**Kick-off: 1/2 inch air-operated double-diaphragm pump**

Machine shops and garages move oil, coolant and dirty wash water between drums, sumps and machines. They have compressed air at every bench. Their sumps hold swarf that jams the pumps they use now, and operators close the delivery tap without stopping the pump. We want a small air-operated double-diaphragm pump for them, and expect to build 4,000 a year.

**Performance**
- At least 30 L/min of water at open delivery.
- Primes itself dry from 3 m below; also works with a tank up to 5 m above its inlet.
- Passes solids of 8 mm.
- Liquid up to 60 °C.
- Runs on unlubricated plant air, 2 to 7 bar.
- Stalls unharmed against a closed tap, and restarts by itself when the tap opens, wherever it stopped.
- Duty: two hours of pumping a day.

**Fit**
- Bolts to our customers' stands with four M8 bolts, 112 mm apart across the pump's width and 88 mm front to back. The rear two are hard to reach, so they must stay in the stand when the pump is taken off.
- Liquid ports: 1/2 NPT inside. Suction normally comes from the front and delivery leaves upward; installers also want other directions. The front and vertical ports must also take 1 inch NPT hose fittings on the outside. Threads to ASME B1.20.1.
- Air inlet: 1/4 NPT inside, at the front.
- No larger than 300 mm wide, 180 mm deep and 320 mm high, silencer included.
- No more than 5.5 kg, because one person carries it between machines.

**Cost**
- Factory cost below €150, with tooling written off over four years' production.

Processes and suppliers are open. Tell me early about any target that you can't meet, and which parts will wear first.

# The design

## What the brief asks of the metal

I design the air side and the delivery side for 8.3 bar, which is the 7 bar supply with a margin. The inlet side sees 5 m of liquid, about 0.5 bar, so I rate it at 0.7 bar.

The hardest load comes at open delivery. Full air then stands behind one diaphragm with little liquid pressure against it, and the rod runs onto its stop.

## Diaphragm size against the 180 mm depth

The clamped flange sets the pump's depth. I take a 163 mm flange, a free diaphragm edge at radius 54 mm and plates of radius 31 mm. The mean working diameter is 85 mm.

- Displacement: π/4 × 85² × 22 mm stroke = 125 mL.
- Speed at 30 L/min: 30 / (2 × 0.125) = 120 cycles/min.
- Stop load: 0.83 MPa × π/4 × 85² = 4.7 kN. I design for 4.8 kN.
- Flange load inside the sealing bead: 0.83 × π × 59.5² = 9.2 kN, or 1.15 kN for each of eight M8 bolts. At 9.6 Nm each bolt is preloaded to about 6 kN (torque / 0.2d).

## Choices weighed

| Question | Taken | Alternative | Why it loses |
|---|---|---|---|
| Diaphragm | 85 mm working diameter | 102 mm, filling the 180 mm depth | stop load rises to 6.8 kN |
| | | 65 mm | 73 mL a stroke, so 205 cycles/min |
| Check valve | hinged rubber flap on a 13 mm seat | centred 18 mm ball | 8 mm solids all round it need a 34 mm pocket; the flap works in 28 mm |
| Air switching | small pilot commands a main valve | rod trips the main valve directly | a slow pump can stop with both air rooms shut |
| Main valve seal | flat slide on lapped ceramic | spool seals crossing the ports | port edges cut the seals, and the air brings no oil |
| Spool return | two unequal pistons | spring | its force is fixed, while supply varies from 2 to 7 bar |
| Castings | die-cast aluminium | sand-cast iron | 2.7 times the density, and more machining against the €150 |

## Liquid travels only upward

The suction manifold lies below and the discharge manifold above, with a chamber at each end of the rod. Air therefore leaves at the top. Both chambers are one casting, turned half round, which saves a die.

Each manifold has a front, an end and a vertical port; plugs close the spares. The suction manifold carries the feet. Their slots open at the front and back ends, so with the front two bolts out the pump slides forward off the rear two, once these are slackened.

Each flap is moulded 1.5° drooping, so it touches its seat when dry. A turned seat ring traps the flap's rim, and its bevel presses an O-ring into the corner between bore and joint face. That one ring seals both castings. The narrowest rigid passage is 13 mm.

## Reversing without a dead point

The rod has a 22 mm space between two shoulders, and an 8 mm web inside the pilot sleeve sits in it. The rod moves 14 mm freely and carries the sleeve over the last 8 mm. Without this lost motion the air would reverse at mid-stroke. The sleeve's waist opens one of two O-rings about 2.7 mm before the stop. It sends air to the main spool or vents it.

The spool's pistons run in 36 and 26 mm bores, with supply air between them. At 2 bar the difference in area gives 487 mm² × 0.2 = 97 N one way. Signal air on the whole large piston leaves 106 N the other way. I estimate friction at up to 40 N.

The spool moves a hollow slide 8 mm over three ports. Its sealing lands are 3.5 mm wide and the ports 4 mm, so neither air room is ever shut off. The price is a short puff of supply air to exhaust at each change.

The valve sits on the front, between the flanges. Its inlet ends 77 mm from the rod axis, inside the flange's 81.5 mm, so it adds no depth. A 2.5 mm orifice in the inlet limits speed.

## Stopping the rod

At each end of the stroke a rod washer strikes the nose of a retaining plate. Glass-filled nylon would see an estimated local 75 MPa there, and would creep if a stuck spool held full air on it, so the plates are steel.

The nose also stands over the end spacer, whose collar has a seat only 0.8 mm wide. If the whole blow went that way, the seat would see 4,800 N / 60 mm² = 80 MPa, too much for acetal. The spacer therefore ends 0.1 mm short of the plate, and the casting takes the blow.

The nose is a ring 5.5 mm thick, between radii of 6.5 and 12.2 mm. At worst the washer presses at radius 8.5 mm and the casting bears at about 13 mm, which twists the ring with 4,800 × 4.5 / 2π = 3,440 N·mm. At its bore that gives 6 × 3,440 / (5.5² × 6.5 × ln(12.2 / 6.5)), or about 170 MPa. Stainless 303 yields at 190 MPa or more, and I count no help from the 3 mm disc round the nose. This is for the steady load, though. The blow's peak must still be worked out for nose and washer before release, and both made stronger if it passes their yield.

## Pieces, materials and processes

| Pieces | Material | Process | What it asks of the shape |
|---|---|---|---|
| Centre body, chambers, manifolds, valve body | aluminium A380 | die-cast, machined | draft, even walls, 0.5 mm stock on faces, straight cores |
| Outer diaphragm plates | aluminium A380 | die-cast, tapped | spigot and hexagon along the draw |
| Seat rings, valve plug, spool liner | aluminium 6061-T6 | turned | round forms |
| Rod halves | stainless 303 | turned, flats milled | fine finish under seals |
| Spool, pilot sleeve, end spacers | acetal | turned | no flash on sealing lands |
| Slide | acetal | injection moulded | flat sealing face |
| Inner diaphragm plates | PP-GF30 | moulded, bored | a simple disc |
| Pilot spacers | PP | injection moulded | windows along the draw |
| Retaining plates | stainless 303 | turned, notches milled | flat back, notches open to the rim |
| Diaphragms | oil-proof TPE, 87 Shore A | injection moulded | no fabric to lay in, which saves cost |
| Flaps | nitrile | compression moulded | parting clear of the seat |
| Valve gasket | nitrile sheet | die-cut | symmetric openings, so it fits either way round |

The small piston's bore is a bonded liner, because casting that bore directly would leave a thick wall.

Bought parts are the lapped ceramic plate, O-rings, lip seals, retaining ring, muffler, pipe plugs and stainless fasteners.

## Getting the bolts past the ears

The lower manifold ears stand 20.5 mm from the chamber flange, too close for a 35 mm bolt to enter. The lowest two bolts therefore go in from the centre side, with their nuts by the ears. The top two are tilted into slotted holes before the chamber goes on.

## Order of assembly

1. Build the pilot rings and spacers into the centre bore, and close the left end.
2. Join the rod halves through the sleeve with a stud, insert them from the right, and close that end.
3. Screw on the diaphragm stacks, then bolt on the chambers.
4. Build the air valve separately and fit it with four M6 screws.
5. Fit the lower flaps and suction manifold, then the discharge manifold with its flaps inside.
6. Add plugs and muffler.

## Check against the brief

| Target | Verdict |
|---|---|
| 300 × 180 × 320 mm | met: 262 × 163 × 284 mm |
| 5.5 kg | met: 4.7 kg |
| 30 L/min | to be tested; 120 cycles/min at full stroke, 160 at the shortest |
| 3 m dry lift | to be tested |
| 5 m head at inlet | designed for 0.7 bar; to be tested |
| 8 mm solids | rigid passages met at 13 mm; the open flap, estimated at 9.5 mm, to be tested |
| 60 °C | nitrile is good to 82 °C; the diaphragm grade is to be tested |
| Oil, coolant, wash water | rubber and TPE are chosen for oil, still to be tested in all three; alkaline wash water attacks aluminium, so I need its pH from the buyer and a test of the castings in it |
| 2 to 7 bar, unlubricated | 97 N or more on the spool at 2 bar; to be tested |
| Stall and restart | missed in part: the inner plates can be harmed once the air goes off; restart is to be tested, with no shut-off position in the main valve |
| Two hours a day | to be tested; the diaphragms and flaps bend at every stroke and are likely to wear first |
| Stand bolts, 1/2 and 1/4 NPT | met: 9 mm slots at 112 × 88 mm take the M8 bolts; the bottom port ends 2.5 mm above the stand, which needs a hole there if that port is used, long enough for the pump to slide forward |
| 1 inch NPT outside | met: the delivery thread is turned, the other three are milled |
| €150 | not costed: it needs quotes for the parts, and for tooling spread over 16,000 pumps, before release; served by die-casting, one chamber casting and fabric-free diaphragms; the milled threads and steel retaining plates count against it |

**Weak spots**
- The rod's washers strike steel, which gives less than plastic. The plates, the washers and the casting under them need an endurance test, and so does the end spacer's 0.1 mm gap.
- The plastic inner plates are designed for 0.7 bar of liquid with no air behind them, not 8.3. If a delivery valve leaks back while the line is under pressure and the air is off, they can be overloaded. They must be aluminium, but that alone isn't enough. At 8.3 bar the free part of the diaphragm puts 0.83 × π × (42.5² − 31²) = 2.2 kN on the plate's rim. The 2 mm rod washer behind the plate is backed by the rod only to radius 5.5 mm, and would bend at about 400 MPa, twice its yield. Plate, washer and rod end have to be worked out together for 8.3 bar, and the diaphragm needs a test with that pressure on its liquid side alone.
- When the pump creeps, it reverses after about 16.5 mm and gives 94 mL a stroke.
- Three outside threads can't be turned, because feet and ears would swing through a lathe tool, and the shop has no thread mill. Cast threads would have blunter crests and a doubtful seal. An outside shop therefore mills them to ASME B1.20.1 on plain cast bosses, at a price that counts against the €150. The feet leave the cutter 27 mm beside the bosses.

## The inner plates aren't ready

The model that follows doesn't have the stronger inner plates, washers and rod ends yet. They hold up its release, because the plates can fail in daily use.

design.py (build123d, millimetres) builds the pieces and their assembly, and ends with product, the parts list, where each made piece names the folder of its shop programs. Its other words: bodies: what moves as one, the first standing still; joins: how the copies of a body hold; joints: a tree, each at 0 in the pose drawn; after: joints that move first; holds_by: the pair that keeps a setting, or hand, or load; stops: copies that meet at the end of a range; couples: gears, screws, belts and cables; order: each copy with the way it comes from, and how far; show: about six seconds of the product at work; bends: pressed aside as the other moves; limbs: a latch, tab or flap that bends as part of its piece; yearly: how many are made in a year; spec: the ratings, loads, sizes and flows of such a product. Part 1 of 2:

FILE: design.py
"""Air-operated double-diaphragm pump, 1/2 inch, in die-cast aluminium."""
from functools import cache
from math import asin, atan, cos, degrees, radians, sin, tan

from build123d import *


# Castings
STOCK, DRAFT, WALL, RIB = 0.5, 1.5, 4, 3
SLOPE = tan(radians(DRAFT))

# Threads: major diameter, pitch, tap drill
M3, M6, M8 = (3, 0.5, 2.5), (6, 1, 5), (8, 1.25, 6.8)
EXHAUST_THREAD = (17.1, 1.411, 15.5)  # 3/8 inch straight pipe thread; it holds the muffler and needn't seal
M6_CLEAR, M8_CLEAR, SEAT_D, WASHER_T = 6.6, 9, 17, 1.6

# Taper pipe threads, ASME B1.20.1: pitch, pitch diameter at the face, turns, and 1 outside or -1 inside
NPT_QUARTER, NPT_HALF, NPT_ONE = (1.411, 12.49, 8, -1), (1.814, 19.77, 9, -1), (2.209, 30.83, 8, 1)
NPT_TAPER, NPT_HEIGHT, NPT_FLAT = 1 / 32, 0.745, 0.07  # the taper is that of the radius; height and flats are in pitches

# Heights above the floor
AXIS_Z, SUCTION_Z, DISCHARGE_Z = 142.5, 45, 241.5
LOWER_JOINT_Z, UPPER_JOINT_Z = 63, 204.5

# Diaphragm flanges, along the rod from the middle of the pump
FLANGE_R, BOLT_R, BOLTS = 81.5, 70.5, 8
CENTRE_BACK, CENTRE_X, RIM_GAP, FLANGE_T = 52.5, 60.5, 2, 9.5
CHAMBER_X = CENTRE_X + RIM_GAP
CLAMP_R, RELIEF_R, RELIEF_DEPTH, BOLT_BOSS_R = 54, (66.5, 77.5), 4, 8
PLATE_R, DIAPHRAGM_T, CONVOLUTION, STROKE = 31, 2.5, 9, 22
BEAD_R, BEAD_W, BEAD_H, BEAD_GROOVE_W, BEAD_GROOVE_DEPTH = 59.5, 2.8, 1.5, 4.8, 1.2  # the bolts, at 9.6 Nm, squeeze rim and beads by a fifth

# Manifolds, from the middle of their tubes
VALVE_X, PAD_R, EAR_R, EAR_Y = 101.5, 20, 9, 23
TUBE_R, TUBE_END = 13.75, 138
BOSS_R, UPRIGHT_BOSS, FRONT_BOSS, BOSS_THREAD = 16.8, 42.5, 40, NPT_ONE[0] * NPT_ONE[2]
PIPE_R, BOSS_TURNED = 16.7, 19.5
GUSSET_X, GUSSET_H = 29, 21
DISCHARGE_SEAT, SUCTION_SEAT = -4.5, 1
FOOT_X, FOOT_W, FOOT_L, FOOT_T, FOOT_SLOT, FOOT_HOLES = 56, 24, 100, 4, 9, 88
WEB_FLARE, FOOT_RIB_Y, POST_R, EJECTOR_X, EJECTOR_Z = 13, 29, 3.7, (-7.7, 11.5), 20
PAD_CORES = [(x * 8, y * 18.9) for x in (-1, 1) for y in (-1, 1)]  # keep the solid ears' walls even
PORT_CORE_R, BLIND_R, PORT_DEPTH, PLUG_L, PLUG_TURN, PLUG_PLAY = 8.75, 6.5, 22.5, 13.5, 325, 0.3

# Check valves, from their joint faces
CHECK_BORE, CHECK_DEPTH, CHECK_LEAD, POCKET_R, POCKET_DEPTH, RISER_R = 33, 7, (0.3, 0.5), 14, 27, 12.5
BACKUP_T, BACKUP_BORE, BACKUP_BEVEL = 4.5, 13, 2.7
RIM_T, FLAP_R, FLAP_T, FLAP_DROOP, FLAP_LIFT, HINGE_W, HINGE_T = 3, 8.75, 6, 1.5, 60, 10, 2

# Liquid chamber, from its flange face and the rod's axis
COLUMN_X = VALVE_X - CHAMBER_X
LOWER_FACE, UPPER_FACE = LOWER_JOINT_Z - AXIS_Z, UPPER_JOINT_Z - AXIS_Z
COLUMN = ((-56, 59.5, 19.5), (49, 50, 13))  # height, nose and half width at its foot and at its head
COLUMN_STEP, DOME_H, DOME_R, DOME_EDGE, DOME_BLEND = -45.5, 36.5, 51.2, 15.5, 2.5
SLIDE_W, SEAT_CUTTER, SEAT_Z, BOLT_TILT = 68, 10, 53, 12  # the flange behind the valve pads
EAR_CORES = [(7.5, side * 18.5) for side in (-1, 1)]
SLIDE_FACE = [(FLANGE_T + 0.25, -FLANGE_R), (FLANGE_T + 1.2, 0), (FLANGE_T + 0.25, FLANGE_R)]
COLUMN_UNDERSIDE = [(0, COLUMN_STEP - 2), (COLUMN_X - EAR_R - 3, COLUMN_STEP), (COLUMN_X - EAR_R, COLUMN[0][0] - 0.5)]
LOWER_EAR_TOP = [(COLUMN_X - EAR_R - 0.4, COLUMN[0][0] + 1.2), (70, COLUMN[0][0] + 0.3)]  # it begins inside the column, so that the valve pocket's wall is closed
UPPER_EAR_UNDERSIDE = [(0, COLUMN[1][0] - 0.9), (70, COLUMN[1][0] + 0.2)]
SEAT_PATHS = [[(FLANGE_T + SEAT_CUTTER / 2, side * y) for y in (15, 40)] for side in (-1, 1)]

# Centre body, from the middle of the rod
CUP_R, CUP_X, DISH_X, DISH_R, WEB_TOP = 27, 31, 40, 59, 57.5
FACE_Y, BLOCK_BACK, BLOCK_W, BLOCK_TOP, BLOCK_BOTTOM, LUG_R = -19, 4, 28, 72.5, -36, 7.5
VALVE_SCREWS = [(side * x, z) for x, z in ((25.5, 56.5), (17.5, -27)) for side in (-1, 1)]
BORE_D, HUB_R, NECK_R, FLOOR_X, FLOOR_R, DECK_T, VALVE_TAP = 22, 15, 18, 37.5, 20.5, 6, 19
RETAINER_R, RETAINER_T, RETAINER_NOSE, RETAINER_DRILL, RETAINER_TAP = 15.5, 3, (8.5, 12.2), 7, 6
DECK_SLOT_X, DECK_SLOT_Z = (6.5, 23), (-11.8, -4)  # clear of all that holds air
EXHAUST_R, EXHAUST_Y, EXHAUST_Z, EXHAUST_DRILL, EXHAUST_TAP = 14, 26, 34.5, 16, 13

# Airways, as x and z on the air valve's face
PORT_Z, PORT_PITCH, PORT_W, PORT_END = 27.5, 8, 4, 3
AIRWAY_D, AIRWAY_X, AIRWAY_Z, CHANNEL_DEPTH = 6, 14, 17, 3.5
PILOT_D, PILOT_PITCH, PILOT_DRILL, VENT_DRILL, SIGNAL_DRILL = 2.5, 7.5, 14.5, 7, 13
GALLERY_Z, GALLERY_DEPTH = 8.5, 7
GALLERY = [(-21, 12), (-18, GALLERY_Z), (18, GALLERY_Z), (21, 12)]  # holds supply air for the pilot, and cores the deck; the gasket is open over it
PILOT_FEED, PILOT_SIGNAL, PILOT_VENT = (PILOT_PITCH, GALLERY_Z), (0, -3), (-PILOT_PITCH, -3)
SIGNAL_PORT, VENT_PORT = (0, -11), (0, 62)
PORTS = [[(-PORT_END, PORT_Z + k * PORT_PITCH), (PORT_END, PORT_Z + k * PORT_PITCH)] for k in (-1, 0, 1)]
CHANNELS = [  # depth and path
    (CHANNEL_DEPTH, [PORTS[0][1], (-AIRWAY_X, PORT_Z - PORT_PITCH)]),  # to the left air room
    (DECK_T + 3, PORTS[1]),  # through to the muffler
    (CHANNEL_DEPTH, [PORTS[2][0], (AIRWAY_X, PORT_Z + PORT_PITCH), (AIRWAY_X, AIRWAY_Z)]),  # to the right air room
    (CHANNEL_DEPTH / 2, [PILOT_SIGNAL, SIGNAL_PORT])]  # from the pilot to the spool's large end

# Rod and pilot
ROD_D, ROD_NECK_D, ROD_FLATS, FLAT_L, ROD_DRILL, ROD_TAP = 12, 10, 11, 5, 13, 11
SOCKET_DEPTH, SOCKET_PLAY, JOINT_DRILL, JOINT_TAP = 4, 0.03, 16.5, 14.5
INNER_PLATE_T, OUTER_PLATE_H, SPIGOT_D, HEXAGON, PLATE_DRILL, PLATE_TAP = 4.5, 22, 16, 19, 19, 15
INNER_PLATE_BORE, INNER_PLATE_HUB, INNER_PLATE_RIM = 16.5, (17, 6), 2.75
LAND_R, LAND_H, ROD_WASHER_D, ROD_WASHER_T, STUD_L = 13, 0.25, 22, 2, 25
SPIGOT_X, SPIGOT_L = CENTRE_X - INNER_PLATE_T, INNER_PLATE_T + RIM_GAP
ROD_END = SPIGOT_X - ROD_WASHER_T
SLEEVE_D, SLEEVE_L, SLEEVE_WEB, SLEEVE_TRAVEL, WAIST_D, WAIST_L = 17, 36, 8, 8, 15, 7.5
SHOULDER_X = (SLEEVE_WEB + STROKE - SLEEVE_TRAVEL) / 2
SPACER_L, SPACER_D = 4.1, BORE_D - 0.15
STACK_X = 2 * PILOT_PITCH - SPACER_L / 2
SLEEVE_ROOM_X = (SLEEVE_L + SLEEVE_TRAVEL) / 2 + 0.5
END_COLLAR_D, END_COLLAR_T = 25, 2.5
END_RING_X, END_RING_ROOT, END_RING_GROOVE, ROD_SEAL_D, SEAL_L, SEAL_H = 28.5, 18.8, 2.65, 18, 4, 3

# Air valve, in the centre body's coordinates
GASKET_T, GASKET_GAP, GASKET_TAB = 1.5, 1.25, 22
VALVE_FACE = FACE_Y - GASKET_GAP
VALVE_FLANGE_Y, BARREL_Y, LUG_Y, PAD_Y, INLET_Y = -28, -46, -69, -70, -77
BARREL_R, BAND_R, BARREL_TOP, SPINE_W, INLET_R = 21, 23, 69, 17, 12.5
BANDS, NAME_PADS, NAME_PAD = ((-26.5, -15), (-8, 5), (44.5, 57)), (-11.5, 55.5), 13
TOP_RIB_X, TOP_RIB_L, TOP_RIB_H, TOP_PAD_W = 18.5, 7, 2.5, 19
INLET_DRILL, INLET_DEPTH, ORIFICE_D, ORIFICE_DRILL = 10.4, 13.5, 2.5, 17
BIG_BORE, MIDDLE_BORE, SMALL_BORE, BORE_STEPS, BORE_END = 36, 32, 26, (9.5, 43.5), 64.5  # the spool shifts with about 70 N each way at 1.4 bar
LINER_D, LINER_Z = 30, (44, 60.5)
MOUTH_D, MOUTH_TOP, CLIP_Z, CLIP_T, CLIP_GROOVE = 38, -18.8, -22.4, 1.5, (40, 1.6)  # for a DIN 472 ring of 38
VALVE_POCKETS = ([(6.5, -32), (11, -32), (11, -20.5), (19, -20.5), (19, 2.5), (6.5, 2.5)], [(4, 49.5), (19, 49.5), (19, 65.5), (4, 65.5)])
VALVE_POCKET_DEPTH = 16
PLUG_TOP, PLUG_RING_Z, PLUG_RING_ROOT, PLUG_RING_GROOVE = -12.2, -15.3, 32, 3.15
KNOB_D, KNOB_NECK, KNOB_L, KNOB_T = 13, 9, 11, 3
CERAMIC, WINDOW, FEED_DEPTH = (40, 36, 4), (25, 33), 10
FEED_PATH = [(16.5, GALLERY_Z), (WINDOW[0] / 2 - 1, PORT_Z - WINDOW[1] / 2 + 2)]
SHUTTLE, SHUTTLE_WALL, TONGUE_T, FORK_W = (WINDOW[0], 19, 6), 3.5, 3.8, 22
STEM_D, SHANK_D, PISTON_PLAY, COLLAR_T, YOKE_W, PISTON_L, SEAL_GROOVE, NUB = 14, 20, 0.3, 3, 4, 10, 4.5, (2.5, 1.5)
SPOOL_TOP, YOKE_Z = BORE_END - PORT_PITCH, PORT_Z - PORT_PITCH / 2
PISTONS = ((BIG_BORE, PLUG_TOP + NUB[0] + PISTON_L / 2), (SMALL_BORE, SPOOL_TOP - NUB[1] - PISTON_L / 2))  # bore and height

CUT = Mode.SUBTRACT
RISING = (Align.CENTER, Align.CENTER, Align.MIN)


def around(r, count, start):
    return [(r * cos(radians(start + k * 360 / count)), r * sin(radians(start + k * 360 / count))) for k in range(count)]


BOLT_SPOTS = around(BOLT_R, BOLTS, 180 / BOLTS)
RETAINER_SPOTS = around(RETAINER_R, 3, 30)
EARS = [(0, -EAR_Y), (0, EAR_Y)]


def facing(origin, way):
    """A plane whose z points that way, with its y upright if it can be."""
    return Plane(origin, x_dir=(-way[1], way[0], 0) if way[2] == 0 else (1, 0, 0), z_dir=way)


def at_y(y):
    """An x, z plane that looks toward the front."""
    return Plane.XZ.offset(-y)


def outline(*corners):
    """A polygon; a third number rounds that corner."""
    with BuildSketch() as sketch:
        Polygon(*[c[:2] for c in corners], align=None)
        for corner in corners:
            if len(corner) > 2:
                fillet(sketch.vertices().sort_by_distance((*corner[:2], 0))[0], corner[2])
    return sketch.sketch


def oblong(w, h, r):
    return outline(*[(x * w / 2, y * h / 2, r) for x, y in ((-1, -1), (1, -1), (1, 1), (-1, 1))])


def channel(path, width=PORT_W):
    """A round-ended slot along a path."""
    with BuildSketch() as sketch:
        for a, b in zip(path, path[1:]):
            SlotCenterPoint((Vector(a) + Vector(b)) / 2, b, width)
    return sketch.sketch


def turned(*corners, on=Plane.XY, mode=Mode.ADD):
    """Revolves (radius, height) corners about a plane's z."""
    add(on.location * revolve(Plane.XZ * outline(*corners), Axis.Z, mode=Mode.PRIVATE), mode=mode)


def drafted(on, sketch, depth, angle=DRAFT, mode=Mode.ADD):
    """Extrudes a sketch from a plane, narrowing by the angle."""
    with BuildPart() as prism:
        extrude(sketch, depth, dir=(0, 0, 1))
        draft(prism.faces().sort_by(Axis.Z)[1:-1], Plane.XY, angle)
    add(on.location * prism.part, mode=mode)


def rib(on, *corners, thick=RIB, root=None):
    """A rib in a plane, which thins away from the root plane."""
    with BuildPart() as web:
        extrude(on.location * outline(*corners), thick / 2, both=True)
        if root:
            draft(web.faces().filter_by(on), root, DRAFT)
    add(web.part)


def drilled(d, depth):
    """A hole with a 140 degree point."""
    turned((0, 1), (d / 2, 1), (d / 2, -depth), (0, -depth - d / 2 * tan(radians(20))), mode=CUT)


def tapped(thread, drill_depth, tap_depth):
    major, core = thread[0] / 2, thread[2] / 2
    turned((0, 1), (major, 1), (major, -tap_depth), (core, -tap_depth), (core, -drill_depth), (0, -drill_depth - core * tan(radians(20))), mode=CUT)


def grooved(grooves):
    """Turns grooves, each a root diameter and two heights."""
    for d, start, end in grooves:
        turned((d / 2, start), (d / 2 + 30, start), (d / 2 + 30, end), (d / 2, end), mode=CUT)


def pin(r, depth, on=Plane.XY, angle=DRAFT, mode=Mode.ADD):
    """A core pin or boss that narrows from the stock above a plane to a depth below it."""
    turned((0, STOCK), (r, STOCK), (r - depth * tan(radians(angle)), -depth), (0, -depth), on=on, mode=mode)


def npt_radius(npt, z, crest):
    """The radius of a pipe thread's crests (1) or roots (-1) at z, which is 0 at its face."""
    pitch, d, _, way = npt
    return d / 2 + way * (crest * NPT_HEIGHT * pitch / 2 - z * NPT_TAPER)


def npt_groove(npt):
    pitch, _, turns, way = npt
    z, flank, halves = -turns * pitch, (NPT_HEIGHT + 0.04) * pitch, 2 * turns + 2
    root = npt_radius(npt, z, -1)
    side = [(root + way * run, NPT_FLAT * pitch / 2 + run * tan(radians(30))) for run in (0, flank)]
    section = outline(*[(r, z + w) for r, w in side], *[(r, z - w) for r, w in side[::-1]])
    helix = Edge.make_helix(pitch, pitch - z, root, (0, 0, z), angle=-way * degrees(atan(NPT_TAPER)))
    return sweep(Plane.XZ * section.face(), Wire([helix.trim(k / halves, (k + 1) / halves) for k in range(halves)]), is_frenet=True, mode=Mode.PRIVATE)


def npt_crests(npt, depth):
    """A pipe thread's chamfer and cone."""
    way, lead = npt[3], NPT_HEIGHT * npt[0] + 0.25
    return [(npt_radius(npt, 0, -1) - way * 0.25, 0), (npt_radius(npt, -lead, 1), -lead), (npt_radius(npt, -depth, 1), -depth)]


def pipe_port(npt, depth):
    """What is cut away for an inside pipe thread."""
    with BuildPart() as port:
        turned((0, 0), *npt_crests(npt, depth), (0, -depth))
        add(npt_groove(npt))
    return port.part


def pad_outline(square_ears=False):
    """A valve housing with two ears; on the chamber they are square toward the flange."""
    lean = asin((PAD_R - EAR_R) / EAR_Y)
    nose, tip = PAD_R / cos(lean), EAR_Y + EAR_R / sin(lean)
    with BuildSketch() as sketch:
        if square_ears:
            add(outline((nose, 0, PAD_R), *[(-EAR_R, side * (tip + EAR_R / tan(lean)), EAR_R) for side in (1, -1)]))
            Circle(PAD_R)
        else:
            add(outline((nose, 0, PAD_R), (0, tip, EAR_R), (-nose, 0, PAD_R), (0, -tip, EAR_R)))
    return sketch.sketch


CHECK_MOUTH = [(0, STOCK), (CHECK_BORE / 2 - 0.3, STOCK), (CHECK_BORE / 2 - 0.7, STOCK - CHECK_DEPTH), (POCKET_R, STOCK - CHECK_DEPTH)]


def check_seat():
    # The bore that takes a check valve and its backup, with a lead-in for the rubber
    r = CHECK_BORE / 2
    turned((0, 0), (r + CHECK_LEAD[0], 0), (r, -CHECK_LEAD[1]), (r, -CHECK_DEPTH), (0, -CHECK_DEPTH), mode=CUT)


def manifold_ports(way):
    """The upright, front and end port; way is 1 on the discharge manifold and -1 on the suction manifold."""
    return Plane((0, 0, way * UPRIGHT_BOSS), (0, -1, 0), (0, 0, way)), Plane((0, -FRONT_BOSS, 0), (0, 0, -way), (0, -1, 0)), Plane((TUBE_END, 0, 0), (0, 0, -way), (1, 0, 0))


def manifold_levels(way):
    """Heights of the joint faces and of the screw seats."""
    return (UPPER_JOINT_Z - DISCHARGE_Z, DISCHARGE_SEAT) if way > 0 else (LOWER_JOINT_Z - SUCTION_Z, SUCTION_SEAT)


def manifold_pads(way, z):
    return [facing((x, 0, z), (0, 0, way)) for x in (-VALVE_X, VALVE_X)]


@cache
def manifold_cores(way):
    # The passages along the tube, in the two bosses and in the valve housings
    upright, front, end = manifold_ports(way)
    joint, seat = manifold_levels(way)
    reach, height = TUBE_END + VALVE_X + BLIND_R + 1, abs(joint - seat)
    with BuildPart() as tube:
        turned((0, 0), (PORT_CORE_R, 0), (BLIND_R, -reach, 4), (0, -reach), on=end)
    with BuildPart() as upright_pin:
        turned((0, STOCK), (PORT_CORE_R, STOCK), (PORT_CORE_R - 0.45, -UPRIGHT_BOSS - 5, 3), (0, -UPRIGHT_BOSS - 5), on=upright)
    with BuildPart() as front_pin:
        pin(PORT_CORE_R, FRONT_BOSS + 3, front, 0.6)
    with BuildPart() as pocket:
        mouth = [*CHECK_MOUTH, (POCKET_R - 0.6, -POCKET_DEPTH)] if way > 0 else [(0, STOCK), (RISER_R, STOCK), (RISER_R - 0.4, WALL - height)]
        turned(*mouth, (RISER_R - 4, 1 - height), (RISER_R - 4.2, -abs(joint) - 1), (0, -abs(joint) - 1))
        with Locations(*EARS):
            pin(M6_CLEAR / 2 + 0.7, height + 2, angle=1)
        with Locations(*PAD_CORES):
            pin(2.4, 0.75 * height, angle=0.8)
    with BuildPart() as pockets:
        with Locations(*manifold_pads(-way, joint)):
            add(pocket.part)
    return tube.part, upright_pin.part, front_pin.part, pockets.part


@cache
def foot():
    """One foot of the suction manifold, flared toward +x."""
    floor, half = -SUCTION_Z, FOOT_W / 2
    with BuildPart() as part:
        drafted(at_y(0), Pos(0, floor) * outline((-half, -2), (half, -2), (half, FOOT_T + 0.7, 1.5), (-half, FOOT_T + 0.7, 1.5)), FOOT_L / 2, 0.75)
        split(bisect_by=Plane.XY.offset(floor))
        rib(Plane.YZ, (0, floor + 2), (-FOOT_RIB_Y, floor + 2), (1 - TUBE_R, -1), (0, -1), thick=RIB + 0.7, root=at_y(0))
        fillet(part.edges(Select.NEW), 1.2)
        drafted(at_y(0), outline((0.5 - half, floor + 2), (half - 0.5, floor + 2), (half - 0.5, floor + FOOT_T + 1), (half + WEB_FLARE, 3 - TUBE_R), (0.5 - half, 3 - TUBE_R)), WALL / 2)
        with Locations(at_y(-WALL / 2)), Locations(*[(x, floor + EJECTOR_Z) for x in EJECTOR_X]):
            Cylinder(3, 0.4)  # ejector pads
        extrude(Pos(0, 0, floor) * outline((-FOOT_SLOT / 2 - 0.2, -FOOT_L / 2), (FOOT_SLOT / 2 + 0.2, -FOOT_L / 2), *[(x * FOOT_SLOT / 2, (FOOT_SLOT - FOOT_HOLES) / 2, 4.4) for x in (1, -1)]), FOOT_T + 1, mode=CUT)
        mirror(about=Plane.XZ)
        turned((0, floor + 2), (POST_R, floor + 2), (POST_R, 3 - TUBE_R), (0, 3 - TUBE_R))
    return part.part


BOSS_SIDE = [*npt_crests(NPT_ONE, (PIPE_R - npt_radius(NPT_ONE, 0, 1)) / NPT_TAPER), (PIPE_R, -BOSS_TURNED)]

@cache
def manifold_casting(way):
    upright, front, end = manifold_ports(way)
    joint, seat = manifold_levels(way)
    length, height = TUBE_END + VALVE_X + TUBE_R, abs(joint - seat)
    with BuildPart() as housing:
        extrude(Pos(0, 0, -STOCK) * pad_outline(), height + 3)
        extrude(Plane.YZ * outline((-40, -1), (40, -1), (40, height + 0.1), (0, height + 0.8, 200), (-40, height + 0.1)), PAD_R + 1, both=True, mode=Mode.INTERSECT)
        fillet(housing.edges().filter_by_position(Axis.Z, height - 1, height + 1), 1)
    with BuildPart() as part:
        turned((0, 0), (TUBE_R, 0, 1), (TUBE_R, -length, TUBE_R - 0.5), (0, -length), on=end)
        with BuildPart():
            turned((0, -BOSS_THREAD), (BOSS_R, -BOSS_THREAD), (BOSS_R + 0.6, 1 - FRONT_BOSS - BOSS_R, BOSS_R - 1), (0, 1 - FRONT_BOSS - BOSS_R), on=front)
            turned((0, -BOSS_THREAD), (BOSS_R, -BOSS_THREAD), (BOSS_R, -UPRIGHT_BOSS - 12, 12), (0, -UPRIGHT_BOSS - 12), on=upright)
        fillet(part.edges(Select.NEW), 2)
        with Locations(*manifold_pads(way, joint)):
            add(housing.part)
        fillet(part.edges(Select.NEW), 1.5)
        with BuildPart() as ribs:
            gusset = [(BOSS_R - 3, 9), (GUSSET_X + 3, 9), (BOSS_R - 1, GUSSET_H + 1), (BOSS_R - 3, GUSSET_H + 1)]
            rib(Plane.XZ, *[(x, way * h) for x, h in gusset])
            rib(Plane.XY, *[(x, -h) for x, h in gusset], thick=RIB + 1.5, root=at_y(0))
            if way > 0:
                rib(Plane.XZ, (VALVE_X - PAD_R - 12, 2 - TUBE_R), (VALVE_X - PAD_R + 2, 2 - TUBE_R), (VALVE_X - PAD_R + 2, -TUBE_R - 9))
            fillet(ribs.edges(), 1)
            if way < 0:
                add(Pos(FOOT_X, 0, 0) * foot())
            mirror(about=Plane.YZ)
        turned((0, 0), (BOSS_R - 0.3, 0), (BOSS_R, -BOSS_THREAD), (0, -BOSS_THREAD), on=front)  # plain bosses for the outside threads
        turned((0, 0), (BOSS_R, 0), (BOSS_R, -BOSS_THREAD), (0, -BOSS_THREAD), on=upright)
        add(list(manifold_cores(way)), mode=CUT)
    return part.part


def machined_manifold(way):
    joint, seat = manifold_levels(way)
    with BuildPart() as part:
        add(manifold_casting(way))
        # 1 inch NPT. The delivery port's thread is cut on the lathe; at the other three bosses the feet and ears
        # would swing through the tool's place, so an outside shop mills them
        with Locations(*manifold_ports(way)[:2]):
            turned(*BOSS_SIDE, (BOSS_R + 2, -BOSS_TURNED), (BOSS_R + 2, 0), mode=CUT)
            add(npt_groove(NPT_ONE), mode=CUT)
        add([port.location * pipe_port(NPT_HALF, PORT_DEPTH) for port in manifold_ports(way)], mode=CUT)  # 1/2 NPT
        with Locations(*manifold_pads(-way, joint)):
            Cylinder(EAR_Y + EAR_R + 1, 2 * STOCK, align=RISING, mode=CUT)
            if way > 0:
                check_seat()
        with Locations(*manifold_pads(way, seat)), Locations(*EARS):
            Cylinder(SEAT_D / 2, 10, align=RISING, mode=CUT)
    return part.part


def make_discharge_manifold():
    return machined_manifold(1)


def make_suction_manifold():
    return machined_manifold(-1)


def flange_hollows(on):
    # The groove for the diaphragm's bead, the bolt holes, and the hollows between them
    half, depth = BEAD_GROOVE_W / 2, BEAD_GROOVE_DEPTH + STOCK
    turned((BEAD_R - half - 0.1, 0), (BEAD_R + half + 0.1, 0), (BEAD_R + half - 0.3, depth, 0.5), (BEAD_R - half + 0.3, depth, 0.5), on=on)
    with BuildSketch() as sketch:
        Circle(RELIEF_R[1])
        Circle(RELIEF_R[0], mode=CUT)
        with Locations(*BOLT_SPOTS):
            Circle(BOLT_BOSS_R, mode=CUT)
    for hollow in sketch.faces():
        drafted(on, hollow, RELIEF_DEPTH + STOCK, 4)
    with Locations(on), Locations(*BOLT_SPOTS):
        Cone(M8_CLEAR / 2 + 0.3, M8_CLEAR / 2, FLANGE_T + 2, align=RISING)


def column(wall, back):
    """The chamber's upright passage, which tapers upward, set in by wall."""
    sections = []
    for z, nose, half in COLUMN:
        root, tip = half - wall + (COLUMN_X - back) * SLOPE, half - wall - (nose - wall - COLUMN_X) * SLOPE
        sections.append(Pos(0, 0, z) * outline((back, -root), (nose - wall, -tip, tip - 1), (nose - wall, tip, tip - 1), (back, root)))
    loft(sections)


def dome(rim, edge, height):
    """A dish about x: (x, radius) corners up to the edge of a round crown."""
    with BuildSketch() as sketch:
        with BuildLine():
            Polyline((height, 0), (rim[0][0], 0), *rim, edge)
            TangentArc((height, 0), edge, tangent=(0, 1))
        make_face()
    revolve(sketch.sketch, Axis.X)


CHAMBER_FACES = facing((COLUMN_X, 0, LOWER_FACE), (0, 0, -1)), facing((COLUMN_X, 0, UPPER_FACE), (0, 0, 1))
EAR_T = COLUMN[0][0] - LOWER_FACE, UPPER_FACE - COLUMN[1][0]


@cache
def chamber_cores():
    # The room behind the diaphragm, the suction valve's pocket and the discharge port
    floor, roof = COLUMN_STEP + WALL, COLUMN[1][0] - WALL
    with BuildPart() as room:
        column(WALL, DOME_EDGE - 5)
        extrude(Plane.XZ * outline((0, floor - 1), (60, floor + 1), (60, roof - 1), (0, roof + 1)), 30, both=True, mode=Mode.INTERSECT)
        dome([(-STOCK, CLAMP_R + 1), (1.5, CLAMP_R - 1.5), (6, CLAMP_R - 2.3)], (DOME_EDGE - 3, DOME_R - WALL), DOME_H - WALL - 0.5)
        flange_hollows(Plane.YZ.offset(-STOCK))
        for y, z in BOLT_SPOTS[1:3]:  # slots, in which the top bolts tilt to pass over the ears
            drafted(Plane.YZ.offset(-STOCK), channel([(y, z), (y, z - 1.8)], M8_CLEAR + 0.8), FLANGE_T + 2)
    passages = ([*CHECK_MOUTH, (POCKET_R - 1, LOWER_FACE - floor - 2), (0, LOWER_FACE - floor - 2)],
                [(0, STOCK), (RISER_R, STOCK), (RISER_R - 0.4, 4 - EAR_T[1]), (7, -EAR_T[1]), (6.5, roof - UPPER_FACE - 3), (0, roof - UPPER_FACE - 3)])
    slides = []
    for face, passage, thick in zip(CHAMBER_FACES, passages, EAR_T):
        with BuildPart() as slide:
            turned(*passage, on=face)
            with Locations(face), Locations(*EARS):
                pin(M6[2] / 2 - 0.1, thick - 3, angle=1)
            with Locations(face), Locations(*EAR_CORES):
                pin(2.3, thick - 3, angle=1)
        slides.append(slide.part)
    return room.part, *slides


@cache
def chamber_casting():
    (foot_z, foot_nose, _), (head_z, head_nose, _) = COLUMN
    inner = COLUMN_X - PAD_R + 2
    with BuildPart() as flange:
        turned((0, -STOCK), (FLANGE_R, -STOCK), (FLANGE_R - FLANGE_T * SLOPE, FLANGE_T - 0.7), (FLANGE_R - 1, FLANGE_T), (0, FLANGE_T), on=Plane.YZ)
        with BuildPart():  # draft for the slides behind the valve pads
            extrude(Plane.XZ * outline((1, -FLANGE_R), *SLIDE_FACE, (1, FLANGE_R)), SLIDE_W / 2, both=True)
            turned((0, 0), (FLANGE_R - 1.3, 0), (FLANGE_R - 1.3, DOME_H), (0, DOME_H), on=Plane.YZ, mode=Mode.INTERSECT)
    with BuildPart() as part:
        column(0, FLANGE_T - 1)
        extrude(Plane.XZ * outline(*COLUMN_UNDERSIDE, (0, foot_z - 1)), 30, both=True, mode=CUT)
        dome([(1, DOME_R + 10)], (2, DOME_R + 10), DOME_H)
        fillet(part.edges(Select.NEW).filter_by(GeomType.BSPLINE), DOME_BLEND)
        turned((DOME_R + 7, 0), (DOME_R, DOME_EDGE), (DOME_R, DOME_EDGE + 5), (FLANGE_R, DOME_EDGE + 5), (FLANGE_R, 0), on=Plane.YZ, mode=CUT)
        with BuildPart():
            drafted(facing((COLUMN_X, 0, COLUMN_STEP + 1), (0, 0, -1)), pad_outline(True), COLUMN_STEP + 1 - LOWER_FACE + STOCK, 0.75)
            extrude(Plane.XZ * outline(*LOWER_EAR_TOP, *[(x, 0) for x, _ in LOWER_EAR_TOP[::-1]]), 40, both=True, mode=CUT)
        with BuildPart():
            drafted(facing((COLUMN_X, 0, head_z - 1), (0, 0, 1)), pad_outline(True), EAR_T[1] + 1 + STOCK, 1)
            extrude(Plane.XZ * outline(*UPPER_EAR_UNDERSIDE, *[(x, 0) for x, _ in UPPER_EAR_UNDERSIDE[::-1]]), 40, both=True, mode=CUT)
        add(flange.part)
        rib(Plane.XZ, (FLANGE_T - 1, LOWER_FACE + 3), (inner, LOWER_FACE + 3), (inner, COLUMN_STEP + 1), (FLANGE_T - 1, COLUMN_STEP + 1), thick=WALL + 0.5, root=facing((0, 0, COLUMN_STEP), (0, 0, -1)))
        rib(Plane.XZ, (FLANGE_T - 1, head_z - 1), (inner, head_z - 1), (inner, UPPER_FACE - 1), (FLANGE_T - 1, UPPER_FACE - 1), thick=WALL, root=Plane.XY.offset(head_z))
        rib(Plane.XZ, (foot_nose - 2, foot_z), (foot_nose + 1.5, foot_z, 1), (head_nose + 2.2, head_z - 8, 1), (head_nose - 1, head_z - 7))
        add(list(chamber_cores()), mode=CUT)
    return part.part


def make_liquid_chamber():
    with BuildPart() as part:
        add(chamber_casting())
        split(bisect_by=Plane.YZ)
        with Locations(*CHAMBER_FACES):
            Box(2 * PAD_R + 1, 2 * (EAR_Y + EAR_R) + 1, 2 * STOCK, align=RISING, mode=CUT)
        for way in (-1, 1):
            extrude([Pos(0, 0, way * SEAT_Z) * channel(path, SEAT_CUTTER).face() for path in SEAT_PATHS], FLANGE_R - SEAT_Z, dir=(0, 0, way), mode=CUT)
        for face, thick in zip(CHAMBER_FACES, EAR_T):
            with Locations(face), Locations(*EARS):
                Hole(M6[0] / 2, thick + 3)
        with Locations(CHAMBER_FACES[0]):
            check_seat()
    return part.part


def valve_outline(inset=0):
    """The joint between centre body and air valve, in x and z."""
    w, top, bottom = BLOCK_W - inset, BLOCK_TOP - inset, BLOCK_BOTTOM + inset
    with BuildSketch() as sketch:
        add(outline((-w, bottom, 10), (w, bottom, 10), (w, top, 2), (-w, top, 2)))
        with Locations(*VALVE_SCREWS[:2]):
            Circle(LUG_R + 0.5 - inset)
    return sketch.sketch


ENDS = facing((0, 0, 0), (-1, 0, 0)), facing((0, 0, 0), (1, 0, 0))
EXHAUST, VENT = facing((0, EXHAUST_Y, EXHAUST_Z), (0, 1, 0)), facing((PILOT_VENT[0], HUB_R, PILOT_VENT[1]), (0, 1, 0))
COLLAR_X = FLOOR_X - END_COLLAR_T
BORE_MOUTH = [(FLOOR_R, FLOOR_X + 2), (FLOOR_R, FLOOR_X), (END_COLLAR_D / 2 + 0.1, FLOOR_X), (END_COLLAR_D / 2 + 0.1, COLLAR_X), (BORE_D / 2 + 0.5, COLLAR_X), (BORE_D / 2, COLLAR_X - 1)]


@cache
def centre_core():
    # The right air room with its airway and half of the pilot bore
    with BuildPart() as room:
        turned((0, 0), (BORE_D / 2 - 0.9, 0), (BORE_D / 2 - 0.4, FLOOR_X + STOCK), (CUP_R - 5, FLOOR_X + STOCK, 1.5), (CUP_R - 3.5, DISH_X + 3.2, 2),
               (CLAMP_R - 1.5, CENTRE_BACK + 1.5, 3), (CLAMP_R - 0.5, CENTRE_X - 1.5), (CLAMP_R + 1.5, CENTRE_X + STOCK), (0, CENTRE_X + STOCK), on=ENDS[1])
        pin(AIRWAY_D / 2 + 0.4, FLOOR_X - AIRWAY_X + 1.5, facing((FLOOR_X + STOCK, 0, AIRWAY_Z), (1, 0, 0)))
        flange_hollows(ENDS[0].offset(-CENTRE_X - STOCK))
    return room.part


@cache
def centre_casting():
    deck, back = FACE_Y + DECK_T, facing((0, 0, 0), (0, 1, 0))
    with BuildPart() as part:
        drafted(at_y(0), valve_outline(-0.3), STOCK - FACE_Y, 1)
        drafted(back, valve_outline(-0.3), BLOCK_BACK)
        with BuildSketch(mode=Mode.PRIVATE) as hollow:
            w, top, bottom = BLOCK_W - RIB, BLOCK_TOP - RIB, BLOCK_BOTTOM + RIB
            add(outline((-w, bottom), (w, bottom), (w, top, 2), (-w, top, 2)))
            with Locations(*VALVE_SCREWS[:2]):
                Circle(LUG_R - 2, mode=CUT)
            with Locations(*[(x * 1.3, z - 5) for x, z in VALVE_SCREWS[2:]]):
                RectangleRounded(22, 22, 6, mode=CUT)
        drafted(at_y(BLOCK_BACK), hollow.sketch, BLOCK_BACK - deck, mode=CUT)
        wall, tip, half = BLOCK_W - 1, AIRWAY_X - AIRWAY_D, AIRWAY_D + 0.1  # skirts from the hub and the airway to the deck
        drafted(at_y(0), oblong(2 * wall, 2 * HUB_R + 0.2, 1), 1 - deck, -1)
        drafted(at_y(0), Pos(0, AIRWAY_Z) * outline((wall, half), (tip, half, 5), (tip, -half, 5), (wall, -half)), 1 - deck, -1)
        split(bisect_by=Plane.YZ)
        turned((0, 0), (HUB_R, 0), (HUB_R, BLOCK_W - 2), (NECK_R, BLOCK_W - 1.5), (NECK_R, CUP_X - 0.2), (CUP_R, CUP_X + 0.4, 4), (CUP_R, DISH_X, 1.5), (DISH_R, CENTRE_BACK - 0.2),
               (DISH_R, CENTRE_X), (0, CENTRE_X), on=ENDS[1])
        with BuildPart():  # the flange, with draft on its back
            rim, face, r = CENTRE_BACK - 0.3, CENTRE_X + STOCK, FLANGE_R + 1
            extrude(outline((rim - 1, 0), (rim, r), (face, r), (face, -r), (rim, -r)), r, both=True)
            turned((0, 0), (FLANGE_R, 0), (FLANGE_R, CENTRE_X + 1), (0, CENTRE_X + 1), on=ENDS[1], mode=Mode.INTERSECT)
        turned((0, 0), (AIRWAY_D, 0, AIRWAY_D - 0.5), (AIRWAY_D, CUP_X - AIRWAY_X + 7), (0, CUP_X - AIRWAY_X + 7), on=facing((AIRWAY_X - AIRWAY_D + 0.3, 0, AIRWAY_Z), (1, 0, 0)))
        rib(Plane.XZ, (BLOCK_W - 1, 0), (CENTRE_BACK + 1, 0), (CENTRE_BACK + 1, WEB_TOP + 1), (BLOCK_W - 1, WEB_TOP - 4), thick=RIB)
        rib(Plane.XZ, (BLOCK_W - 1, 0), (CENTRE_BACK + 1, 0), (CENTRE_BACK + 1, 2 - WEB_TOP), (DISH_X - 2, BLOCK_BOTTOM, 8), (BLOCK_W - 5, BLOCK_BOTTOM + 2), thick=RIB)
        for side in (-1, 1):
            rib(Plane.XY, (CUP_X + 2, side * (CUP_R - 2)), (CENTRE_BACK, side * (DISH_R - 0.5)), (CENTRE_BACK, side * (CUP_R - 2)), thick=RIB + 2.5, root=facing((0, 0, 0), (0, side, 0)))
        with BuildPart(mode=CUT):  # a slot in the valve face keeps the walls even
            (inner, end), (low, high) = DECK_SLOT_X, DECK_SLOT_Z
            drafted(at_y(deck + 5), outline((inner, low, 1.5), (end, low, 1.5), (end, high, 1.5), (inner, high, 1.5)), DECK_T + 6, -1)
            turned((0, -5), (HUB_R - 1, -5), (HUB_R - 1, BLOCK_W), (0, BLOCK_W), on=ENDS[1], mode=CUT)
        add(centre_core(), mode=CUT)
        with Locations(at_y(FACE_Y)):
            with Locations((AIRWAY_X, AIRWAY_Z)):
                pin(AIRWAY_D / 2, -FACE_Y, mode=CUT)
            with Locations(GALLERY[-1]):
                pin(PORT_W / 2 - 0.3, GALLERY_DEPTH + 3, mode=CUT)
            with Locations(*VALVE_SCREWS[1::2]):
                pin(M6[2] / 2 - 0.1, BLOCK_BACK - FACE_Y - 3, angle=1, mode=CUT)
        mirror(about=Plane.YZ)
        for path, width in ((GALLERY, PORT_W), ([SIGNAL_PORT, (0, SIGNAL_PORT[1] + 2.5)], PORT_W - 0.6)):
            drafted(at_y(FACE_Y - STOCK), channel(path, width), -GALLERY_DEPTH - STOCK, -DRAFT, CUT)
        pin(EXHAUST_R, EXHAUST_Y - deck - STOCK, facing((0, deck, EXHAUST_Z), (0, -1, 0)), 1)
        pin(EXHAUST_THREAD[2] / 2 - 0.2, EXHAUST_Y - deck, EXHAUST, 1, mode=CUT)
    return part.part


def make_centre_body():
    with BuildPart() as part:
        add(centre_casting())
        with Locations(*ENDS):
            turned((0, FLOOR_X + 2), *BORE_MOUTH, (BORE_D / 2, 0), (0, 0), mode=CUT)
            grooved([(2 * CLAMP_R, CENTRE_X, CENTRE_X + 1), (2 * DISH_R, CENTRE_BACK - 5, CENTRE_BACK)])
            with Locations(*[(*spot, FLOOR_X) for spot in RETAINER_SPOTS]):
                tapped(M3, RETAINER_DRILL, RETAINER_TAP)
        extrude(at_y(FACE_Y) * valve_outline(-1), 2 * STOCK, mode=CUT)
        for depth, path in CHANNELS:
            extrude(at_y(FACE_Y) * channel(path), -depth, mode=CUT)
        with Locations(at_y(FACE_Y)):
            with Locations(*VALVE_SCREWS):
                tapped(M6, BLOCK_BACK - FACE_Y + 1, VALVE_TAP)
            with Locations(PILOT_FEED, PILOT_SIGNAL, VENT_PORT):
                drilled(PILOT_D, PILOT_DRILL)
        with Locations(VENT):
            drilled(PILOT_D, VENT_DRILL)
        with Locations(EXHAUST):
            tapped(EXHAUST_THREAD, EXHAUST_DRILL, EXHAUST_TAP)
    return part.part


BARREL = facing((0, BARREL_Y, 0), (0, 0, 1))
VALVE_BORE = [(MOUTH_D / 2, BLOCK_BOTTOM), (MOUTH_D / 2, MOUTH_TOP), (BIG_BORE / 2 + 0.4, MOUTH_TOP), (BIG_BORE / 2, MOUTH_TOP + 1.1),  # the plug's shoulder, and a lead-in
              (BIG_BORE / 2, BORE_STEPS[0]), (MIDDLE_BORE / 2, BORE_STEPS[0] + 3), (MIDDLE_BORE / 2, BORE_STEPS[1]), (LINER_D / 2, BORE_STEPS[1] + 3), (LINER_D / 2, LINER_Z[1])]
INLET = facing((0, INLET_Y, PORT_Z), (0, -1, 0))


@cache
def valve_core():
    # The spool's bore as cast
    steps = ((MOUTH_D, BLOCK_BOTTOM, MOUTH_TOP - STOCK), (BIG_BORE, MOUTH_TOP, BORE_STEPS[0] - STOCK), (MIDDLE_BORE, BORE_STEPS[0] + 2.5, BORE_STEPS[1] - STOCK),
             (LINER_D, BORE_STEPS[1] + 2.5, LINER_Z[1] - STOCK), (LINER_D - 1.4, LINER_Z[1] - STOCK, BORE_END))
    with BuildPart() as core:
        turned((0, BLOCK_BOTTOM), *[corner for d, low, high in steps for corner in ((d / 2 - 0.2, low), (d / 2 - 0.2 - (high - low) * SLOPE / 2, high))], (0, BORE_END), on=BARREL)
    return core.part

@cache
def valve_casting():
    face, rear = VALVE_FACE + STOCK, facing((0, BARREL_Y, 0), (0, 1, 0))
    steps = [p for low, high in BANDS for p in ((BARREL_R, low - 1, 0.8), (BAND_R, low, 1), (BAND_R, high, 1), (BARREL_R, high + 1, 0.8))]
    side = [(0, BLOCK_BOTTOM + 1), (BARREL_R, BLOCK_BOTTOM + 1), *steps, (BARREL_R, BARREL_TOP - 0.6, 3), (2, BARREL_TOP), (0, BARREL_TOP)]
    with BuildPart() as pockets:  # keep the walls even
        for corners, bore in zip(VALVE_POCKETS, (MOUTH_D, LINER_D)):
            with BuildPart():
                drafted(at_y(face), outline(*[(x, z, 1.5) for x, z in corners]), VALVE_POCKET_DEPTH)
                with Locations(BARREL):
                    Cylinder(bore / 2 + RIB, 2 * BLOCK_TOP, mode=CUT)
        drafted(at_y(face), channel(FEED_PATH), FEED_DEPTH)  # to the gallery
        mirror(about=Plane.YZ)
    with BuildPart() as part:
        revolve(at_y(BARREL_Y) * outline(*side), Axis((0, BARREL_Y, 0), (0, 0, -1)), 180)
        drafted(rear, outline(*side[1:-1], *[(-x, *z) for x, *z in side[-2:0:-1]]), VALVE_FLANGE_Y + 1 - BARREL_Y, -DRAFT)
        turned((0, 0), (INLET_R, 0, 0.8), (INLET_R + 0.5, -18), (0, -18), on=INLET)
        fillet(part.edges(Select.NEW), 1.5)
        with BuildPart() as plate:
            drafted(at_y(face), valve_outline(), face - VALVE_FLANGE_Y)
            fillet(plate.faces().sort_by(Axis.Y)[0].edges(), 0.7)
        with BuildSketch(Plane.XY.offset(BANDS[1][1] - 1)):  # spine
            with Locations((0, BARREL_Y)):
                Circle(BAND_R)
            add(outline((-SPINE_W / 2 - 1, BARREL_Y - 15), (SPINE_W / 2 + 1, BARREL_Y - 15), (SPINE_W / 2 - 0.5, PAD_Y), (0.5 - SPINE_W / 2, PAD_Y)), mode=Mode.INTERSECT)
        extrude(amount=BANDS[2][0] - BANDS[1][1] + 2)
        with Locations(*[(0, 0, z) for z in NAME_PADS]):
            drafted(at_y(PAD_Y + 5), oblong(NAME_PAD + 1, NAME_PAD + 1, 2), 5, 5)
        for x, w, rise in ((-TOP_RIB_X, RIB, TOP_RIB_H), (0, TOP_PAD_W, TOP_RIB_H / 2), (TOP_RIB_X, RIB, TOP_RIB_H)):  # where the barrel's top runs into the flange
            with BuildPart():
                loft([at_y(y) * Pos(x, BARREL_TOP - 3) * oblong(width, 2 * h, 1.1) for y, width, h in ((VALVE_FLANGE_Y + 1, w + 0.6, 3 + rise), (VALVE_FLANGE_Y - TOP_RIB_L, w, 2.2))])
        with Locations(at_y(LUG_Y)), Locations(*VALVE_SCREWS):
            pin(LUG_R - 0.3, VALVE_FLANGE_Y + 1 - LUG_Y, angle=-0.75)
        add([valve_core(), pockets.part], mode=CUT)
        drafted(at_y(face), Pos(0, PORT_Z) * oblong(WINDOW[0] + 0.6, WINDOW[1] + 0.6, 2), VALVE_POCKET_DEPTH + 1, 1, CUT)
        drafted(at_y(face), Pos(0, PORT_Z) * oblong(CERAMIC[0] - 0.4, CERAMIC[1] - 0.4, 2.5), CERAMIC[2], mode=CUT)
        with Locations(at_y(BARREL_Y)), Locations(*VALVE_SCREWS):
            turned((0, BARREL_Y - LUG_Y + STOCK), (M6_CLEAR / 2 + 0.4, BARREL_Y - LUG_Y + STOCK), (M6_CLEAR / 2, 0), (M6_CLEAR / 2 + 0.4, BARREL_Y - face), (0, BARREL_Y - face), mode=CUT)
        pin(INLET_DRILL / 2 - 0.1, INLET_DEPTH - STOCK, INLET, mode=CUT)
    return part.part


def make_valve_body():
    with BuildPart() as part:
        add(valve_casting())
        split(bisect_by=at_y(VALVE_FACE))
        turned((0, BLOCK_BOTTOM), *VALVE_BORE, (0, LINER_Z[1]), on=BARREL, mode=CUT)
        with Locations(BARREL.offset(CLIP_Z)):
            Cylinder(CLIP_GROOVE[0] / 2, CLIP_GROOVE[1], align=RISING, mode=CUT)
        extrude(at_y(VALVE_FACE) * Pos(0, PORT_Z) * oblong(CERAMIC[0] + 0.4, CERAMIC[1] + 0.4, 2.5), CERAMIC[2], mode=CUT)
        with Locations(facing((0, VALVE_FACE, 0), (0, 1, 0))), Locations(SIGNAL_PORT, VENT_PORT):
            drilled(PILOT_D, SIGNAL_DRILL)
        with Locations(at_y(LUG_Y)), Locations(*VALVE_SCREWS):
            Cylinder(SEAT_D / 2, 5, align=RISING, mode=CUT)
        with Locations(INLET):  # 1/4 NPT, with an orifice that limits the pump's speed
            add(pipe_port(NPT_QUARTER, INLET_DEPTH), mode=CUT)
            Hole(ORIFICE_D / 2, ORIFICE_DRILL)
    return part.part


def make_diaphragm():
    # Oil-proof thermoplastic elastomer of 87 Shore A, which needs no fabric. Its convolution unrolls over the stroke;
    # beads at the rim and the hub are squeezed in grooves, where they seal and anchor it
    t, crest, run, hub, half = DIAPHRAGM_T / 2, (PLATE_R + CLAMP_R - 3) / 2, CONVOLUTION, SPIGOT_D / 2, BEAD_W / 2
    bead = [(BEAD_R - half, t), (BEAD_R - half + 0.5, t + BEAD_H, 0.6), (BEAD_R + half - 0.5, t + BEAD_H, 0.6), (BEAD_R + half, t)]
    with BuildPart() as part:
        turned((hub, t + BEAD_H), (hub + BEAD_W - 0.7, t + BEAD_H, 0.6), (hub + BEAD_W - 0.2, t), (crest - run, t, 2), (crest, t + run, 7.5), (crest + run, t, 2), *bead,
               (FLANGE_R - 0.4, t), (FLANGE_R - 0.4, -t), *[(r, -z, *f) for r, z, *f in bead[::-1]], (crest + run - 1, -t, 4.5), (crest, run - 1 - t, 5), (crest - run + 1, -t, 4.5), (hub, -t))
        with Locations(*BOLT_SPOTS):
            Hole(M8_CLEAR / 2)
    return part.part


PLATE_HOLE = facing((0, 0, 0), (0, 0, -1))


@cache
def outer_plate_casting():
    face, floor, edge = SPIGOT_L + LAND_H, SPIGOT_L + BEAD_GROOVE_DEPTH, SPIGOT_D / 2 + BEAD_W + 0.9
    with BuildPart() as part:
        turned((0, 0), (SPIGOT_D / 2 - floor * SLOPE, 0), (SPIGOT_D / 2, floor), (edge - 0.3, floor, 0.5), (edge, SPIGOT_L), (LAND_R, SPIGOT_L), (LAND_R + 1, face),
               (PLATE_R, face, 1.5), (PLATE_R - 0.1, face + 3.5, 1), (HEXAGON / 2 + 2, face + 7), (0, face + 7))
        drafted(Plane.XY.offset(face + 4), outline(*around(HEXAGON / 2 / cos(radians(30)), 6, 0)), OUTER_PLATE_H - face - 4, 1)
        pin(M6[2] / 2 - 0.1, PLATE_DRILL - 0.5, PLATE_HOLE, 1, CUT)
    return part.part


def make_outer_plate():
    # Its spigot is drawn onto the rod washer, metal to metal, and so sets the squeeze on the diaphragm's hub
    with BuildPart() as part:
        add(outer_plate_casting())
        with Locations(PLATE_HOLE):
            tapped(M6, PLATE_DRILL, PLATE_TAP)
    return part.part


def make_inner_plate():
    # A disc round the outer plate's spigot, thickest round the rod washer. It draws the liquid in, and bears the pump's rated 0.7 bar at the inlet
    bore, seat = INNER_PLATE_BORE / 2, ROD_WASHER_D / 2 + 0.6
    with BuildPart() as part:
        turned((bore, 0), (LAND_R, 0), (LAND_R + 1, LAND_H), (PLATE_R, LAND_H, 1.5), (PLATE_R - 0.1, INNER_PLATE_RIM, 0.5), INNER_PLATE_HUB,
               (seat + 0.2, INNER_PLATE_HUB[1]), (seat, INNER_PLATE_T, 0.5), (bore, INNER_PLATE_T))
    return part.part


ROD_SHOULDER = [(ROD_D / 2, SHOULDER_X + 0.2), (ROD_D / 2 - 0.2, SHOULDER_X)]
JOINT_X, ROD_NECK_R = SHOULDER_X + SOCKET_DEPTH, (ROD_NECK_D - SOCKET_PLAY) / 2


def rod_half(joint, *inner_end):
    with BuildPart() as part:
        turned((0, ROD_END), (ROD_D / 2 - 0.5, ROD_END), (ROD_D / 2, ROD_END - 1), *ROD_SHOULDER, *inner_end, (0, joint))
        with Locations((0, 0, ROD_END)):
            tapped(M6, ROD_DRILL, ROD_TAP)
        with Locations(facing((0, 0, joint), (0, 0, -1))):
            tapped(M6, JOINT_DRILL, JOINT_TAP)
        with Locations(*[(0, side * (ROD_FLATS / 2 + 1), ROD_END - FLAT_L) for side in (-1, 1)]):
            Box(ROD_D, 2, FLAT_L, align=RISING, mode=CUT)  # for a 7/16 inch spanner
    return part.part


def make_long_rod():
    # Its neck is centred in the short rod's socket, and a stud draws it onto the socket's floor
    return rod_half(-JOINT_X, (ROD_NECK_R, SHOULDER_X, 0.2), (ROD_NECK_R, 0.3 - JOINT_X), (ROD_NECK_R - 0.3, -JOINT_X))


def make_short_rod():
    return rod_half(JOINT_X, (ROD_NECK_D / 2, SHOULDER_X), (ROD_NECK_D / 2, JOINT_X, 0.2))


SLEEVE_BORE, SLEEVE_MOUTH, ROD_BORE, SLEEVE_ROOM = ROD_NECK_D + 0.3, ROD_D + 0.4, ROD_D + 0.1, SLEEVE_D + 0.4
SLEEVE_SIDE = [(SLEEVE_D / 2 - 0.6, SLEEVE_L / 2), (SLEEVE_D / 2, SLEEVE_L / 2 - 0.8), (SLEEVE_D / 2, WAIST_L / 2), (WAIST_D / 2, WAIST_L / 2 - (SLEEVE_D - WAIST_D) / 2 / tan(radians(30)))]


def make_pilot_sleeve():
    # Its waist opens one inner O-ring or the other, to the feed or to the vent. The rod's shoulders push the web in its bore,
    # and so stay clear of the rod's guides
    half = [(SLEEVE_BORE / 2, SLEEVE_WEB / 2), (SLEEVE_MOUTH / 2, SLEEVE_WEB / 2), (SLEEVE_MOUTH / 2, SLEEVE_L / 2), *SLEEVE_SIDE]
    with BuildPart() as part:
        turned(*half, *[(r, -z) for r, z in half[::-1]])
    return part.part


def make_pilot_spacer():
    # A lantern ring: a groove outside, and two windows to the sleeve
    inner, outer, end, groove = SLEEVE_ROOM / 2, SPACER_D / 2, SPACER_L / 2, 1
    with BuildPart() as part:
        turned((inner, -end), (outer, -end), (outer, -groove), (outer - 1, 0.1 - groove), (outer - 1, groove - 0.1), (outer, groove), (outer, end), (inner + 0.05, end))
        for side in (-1, 1):
            drafted(facing((0, 0, 0), (0, side, 0)), oblong(6, 1.4, 0.5), outer, -0.75, CUT)
    return part.part


SPACER_END = FLOOR_X - 0.1  # clear of the retaining plate, so that the casting takes the rod's blow
END_SPACER_SIDE = [(SPACER_D / 2, STACK_X), (SPACER_D / 2, COLLAR_X), (END_COLLAR_D / 2 - 0.2, COLLAR_X), (END_COLLAR_D / 2, COLLAR_X + 0.2), (END_COLLAR_D / 2, SPACER_END)]
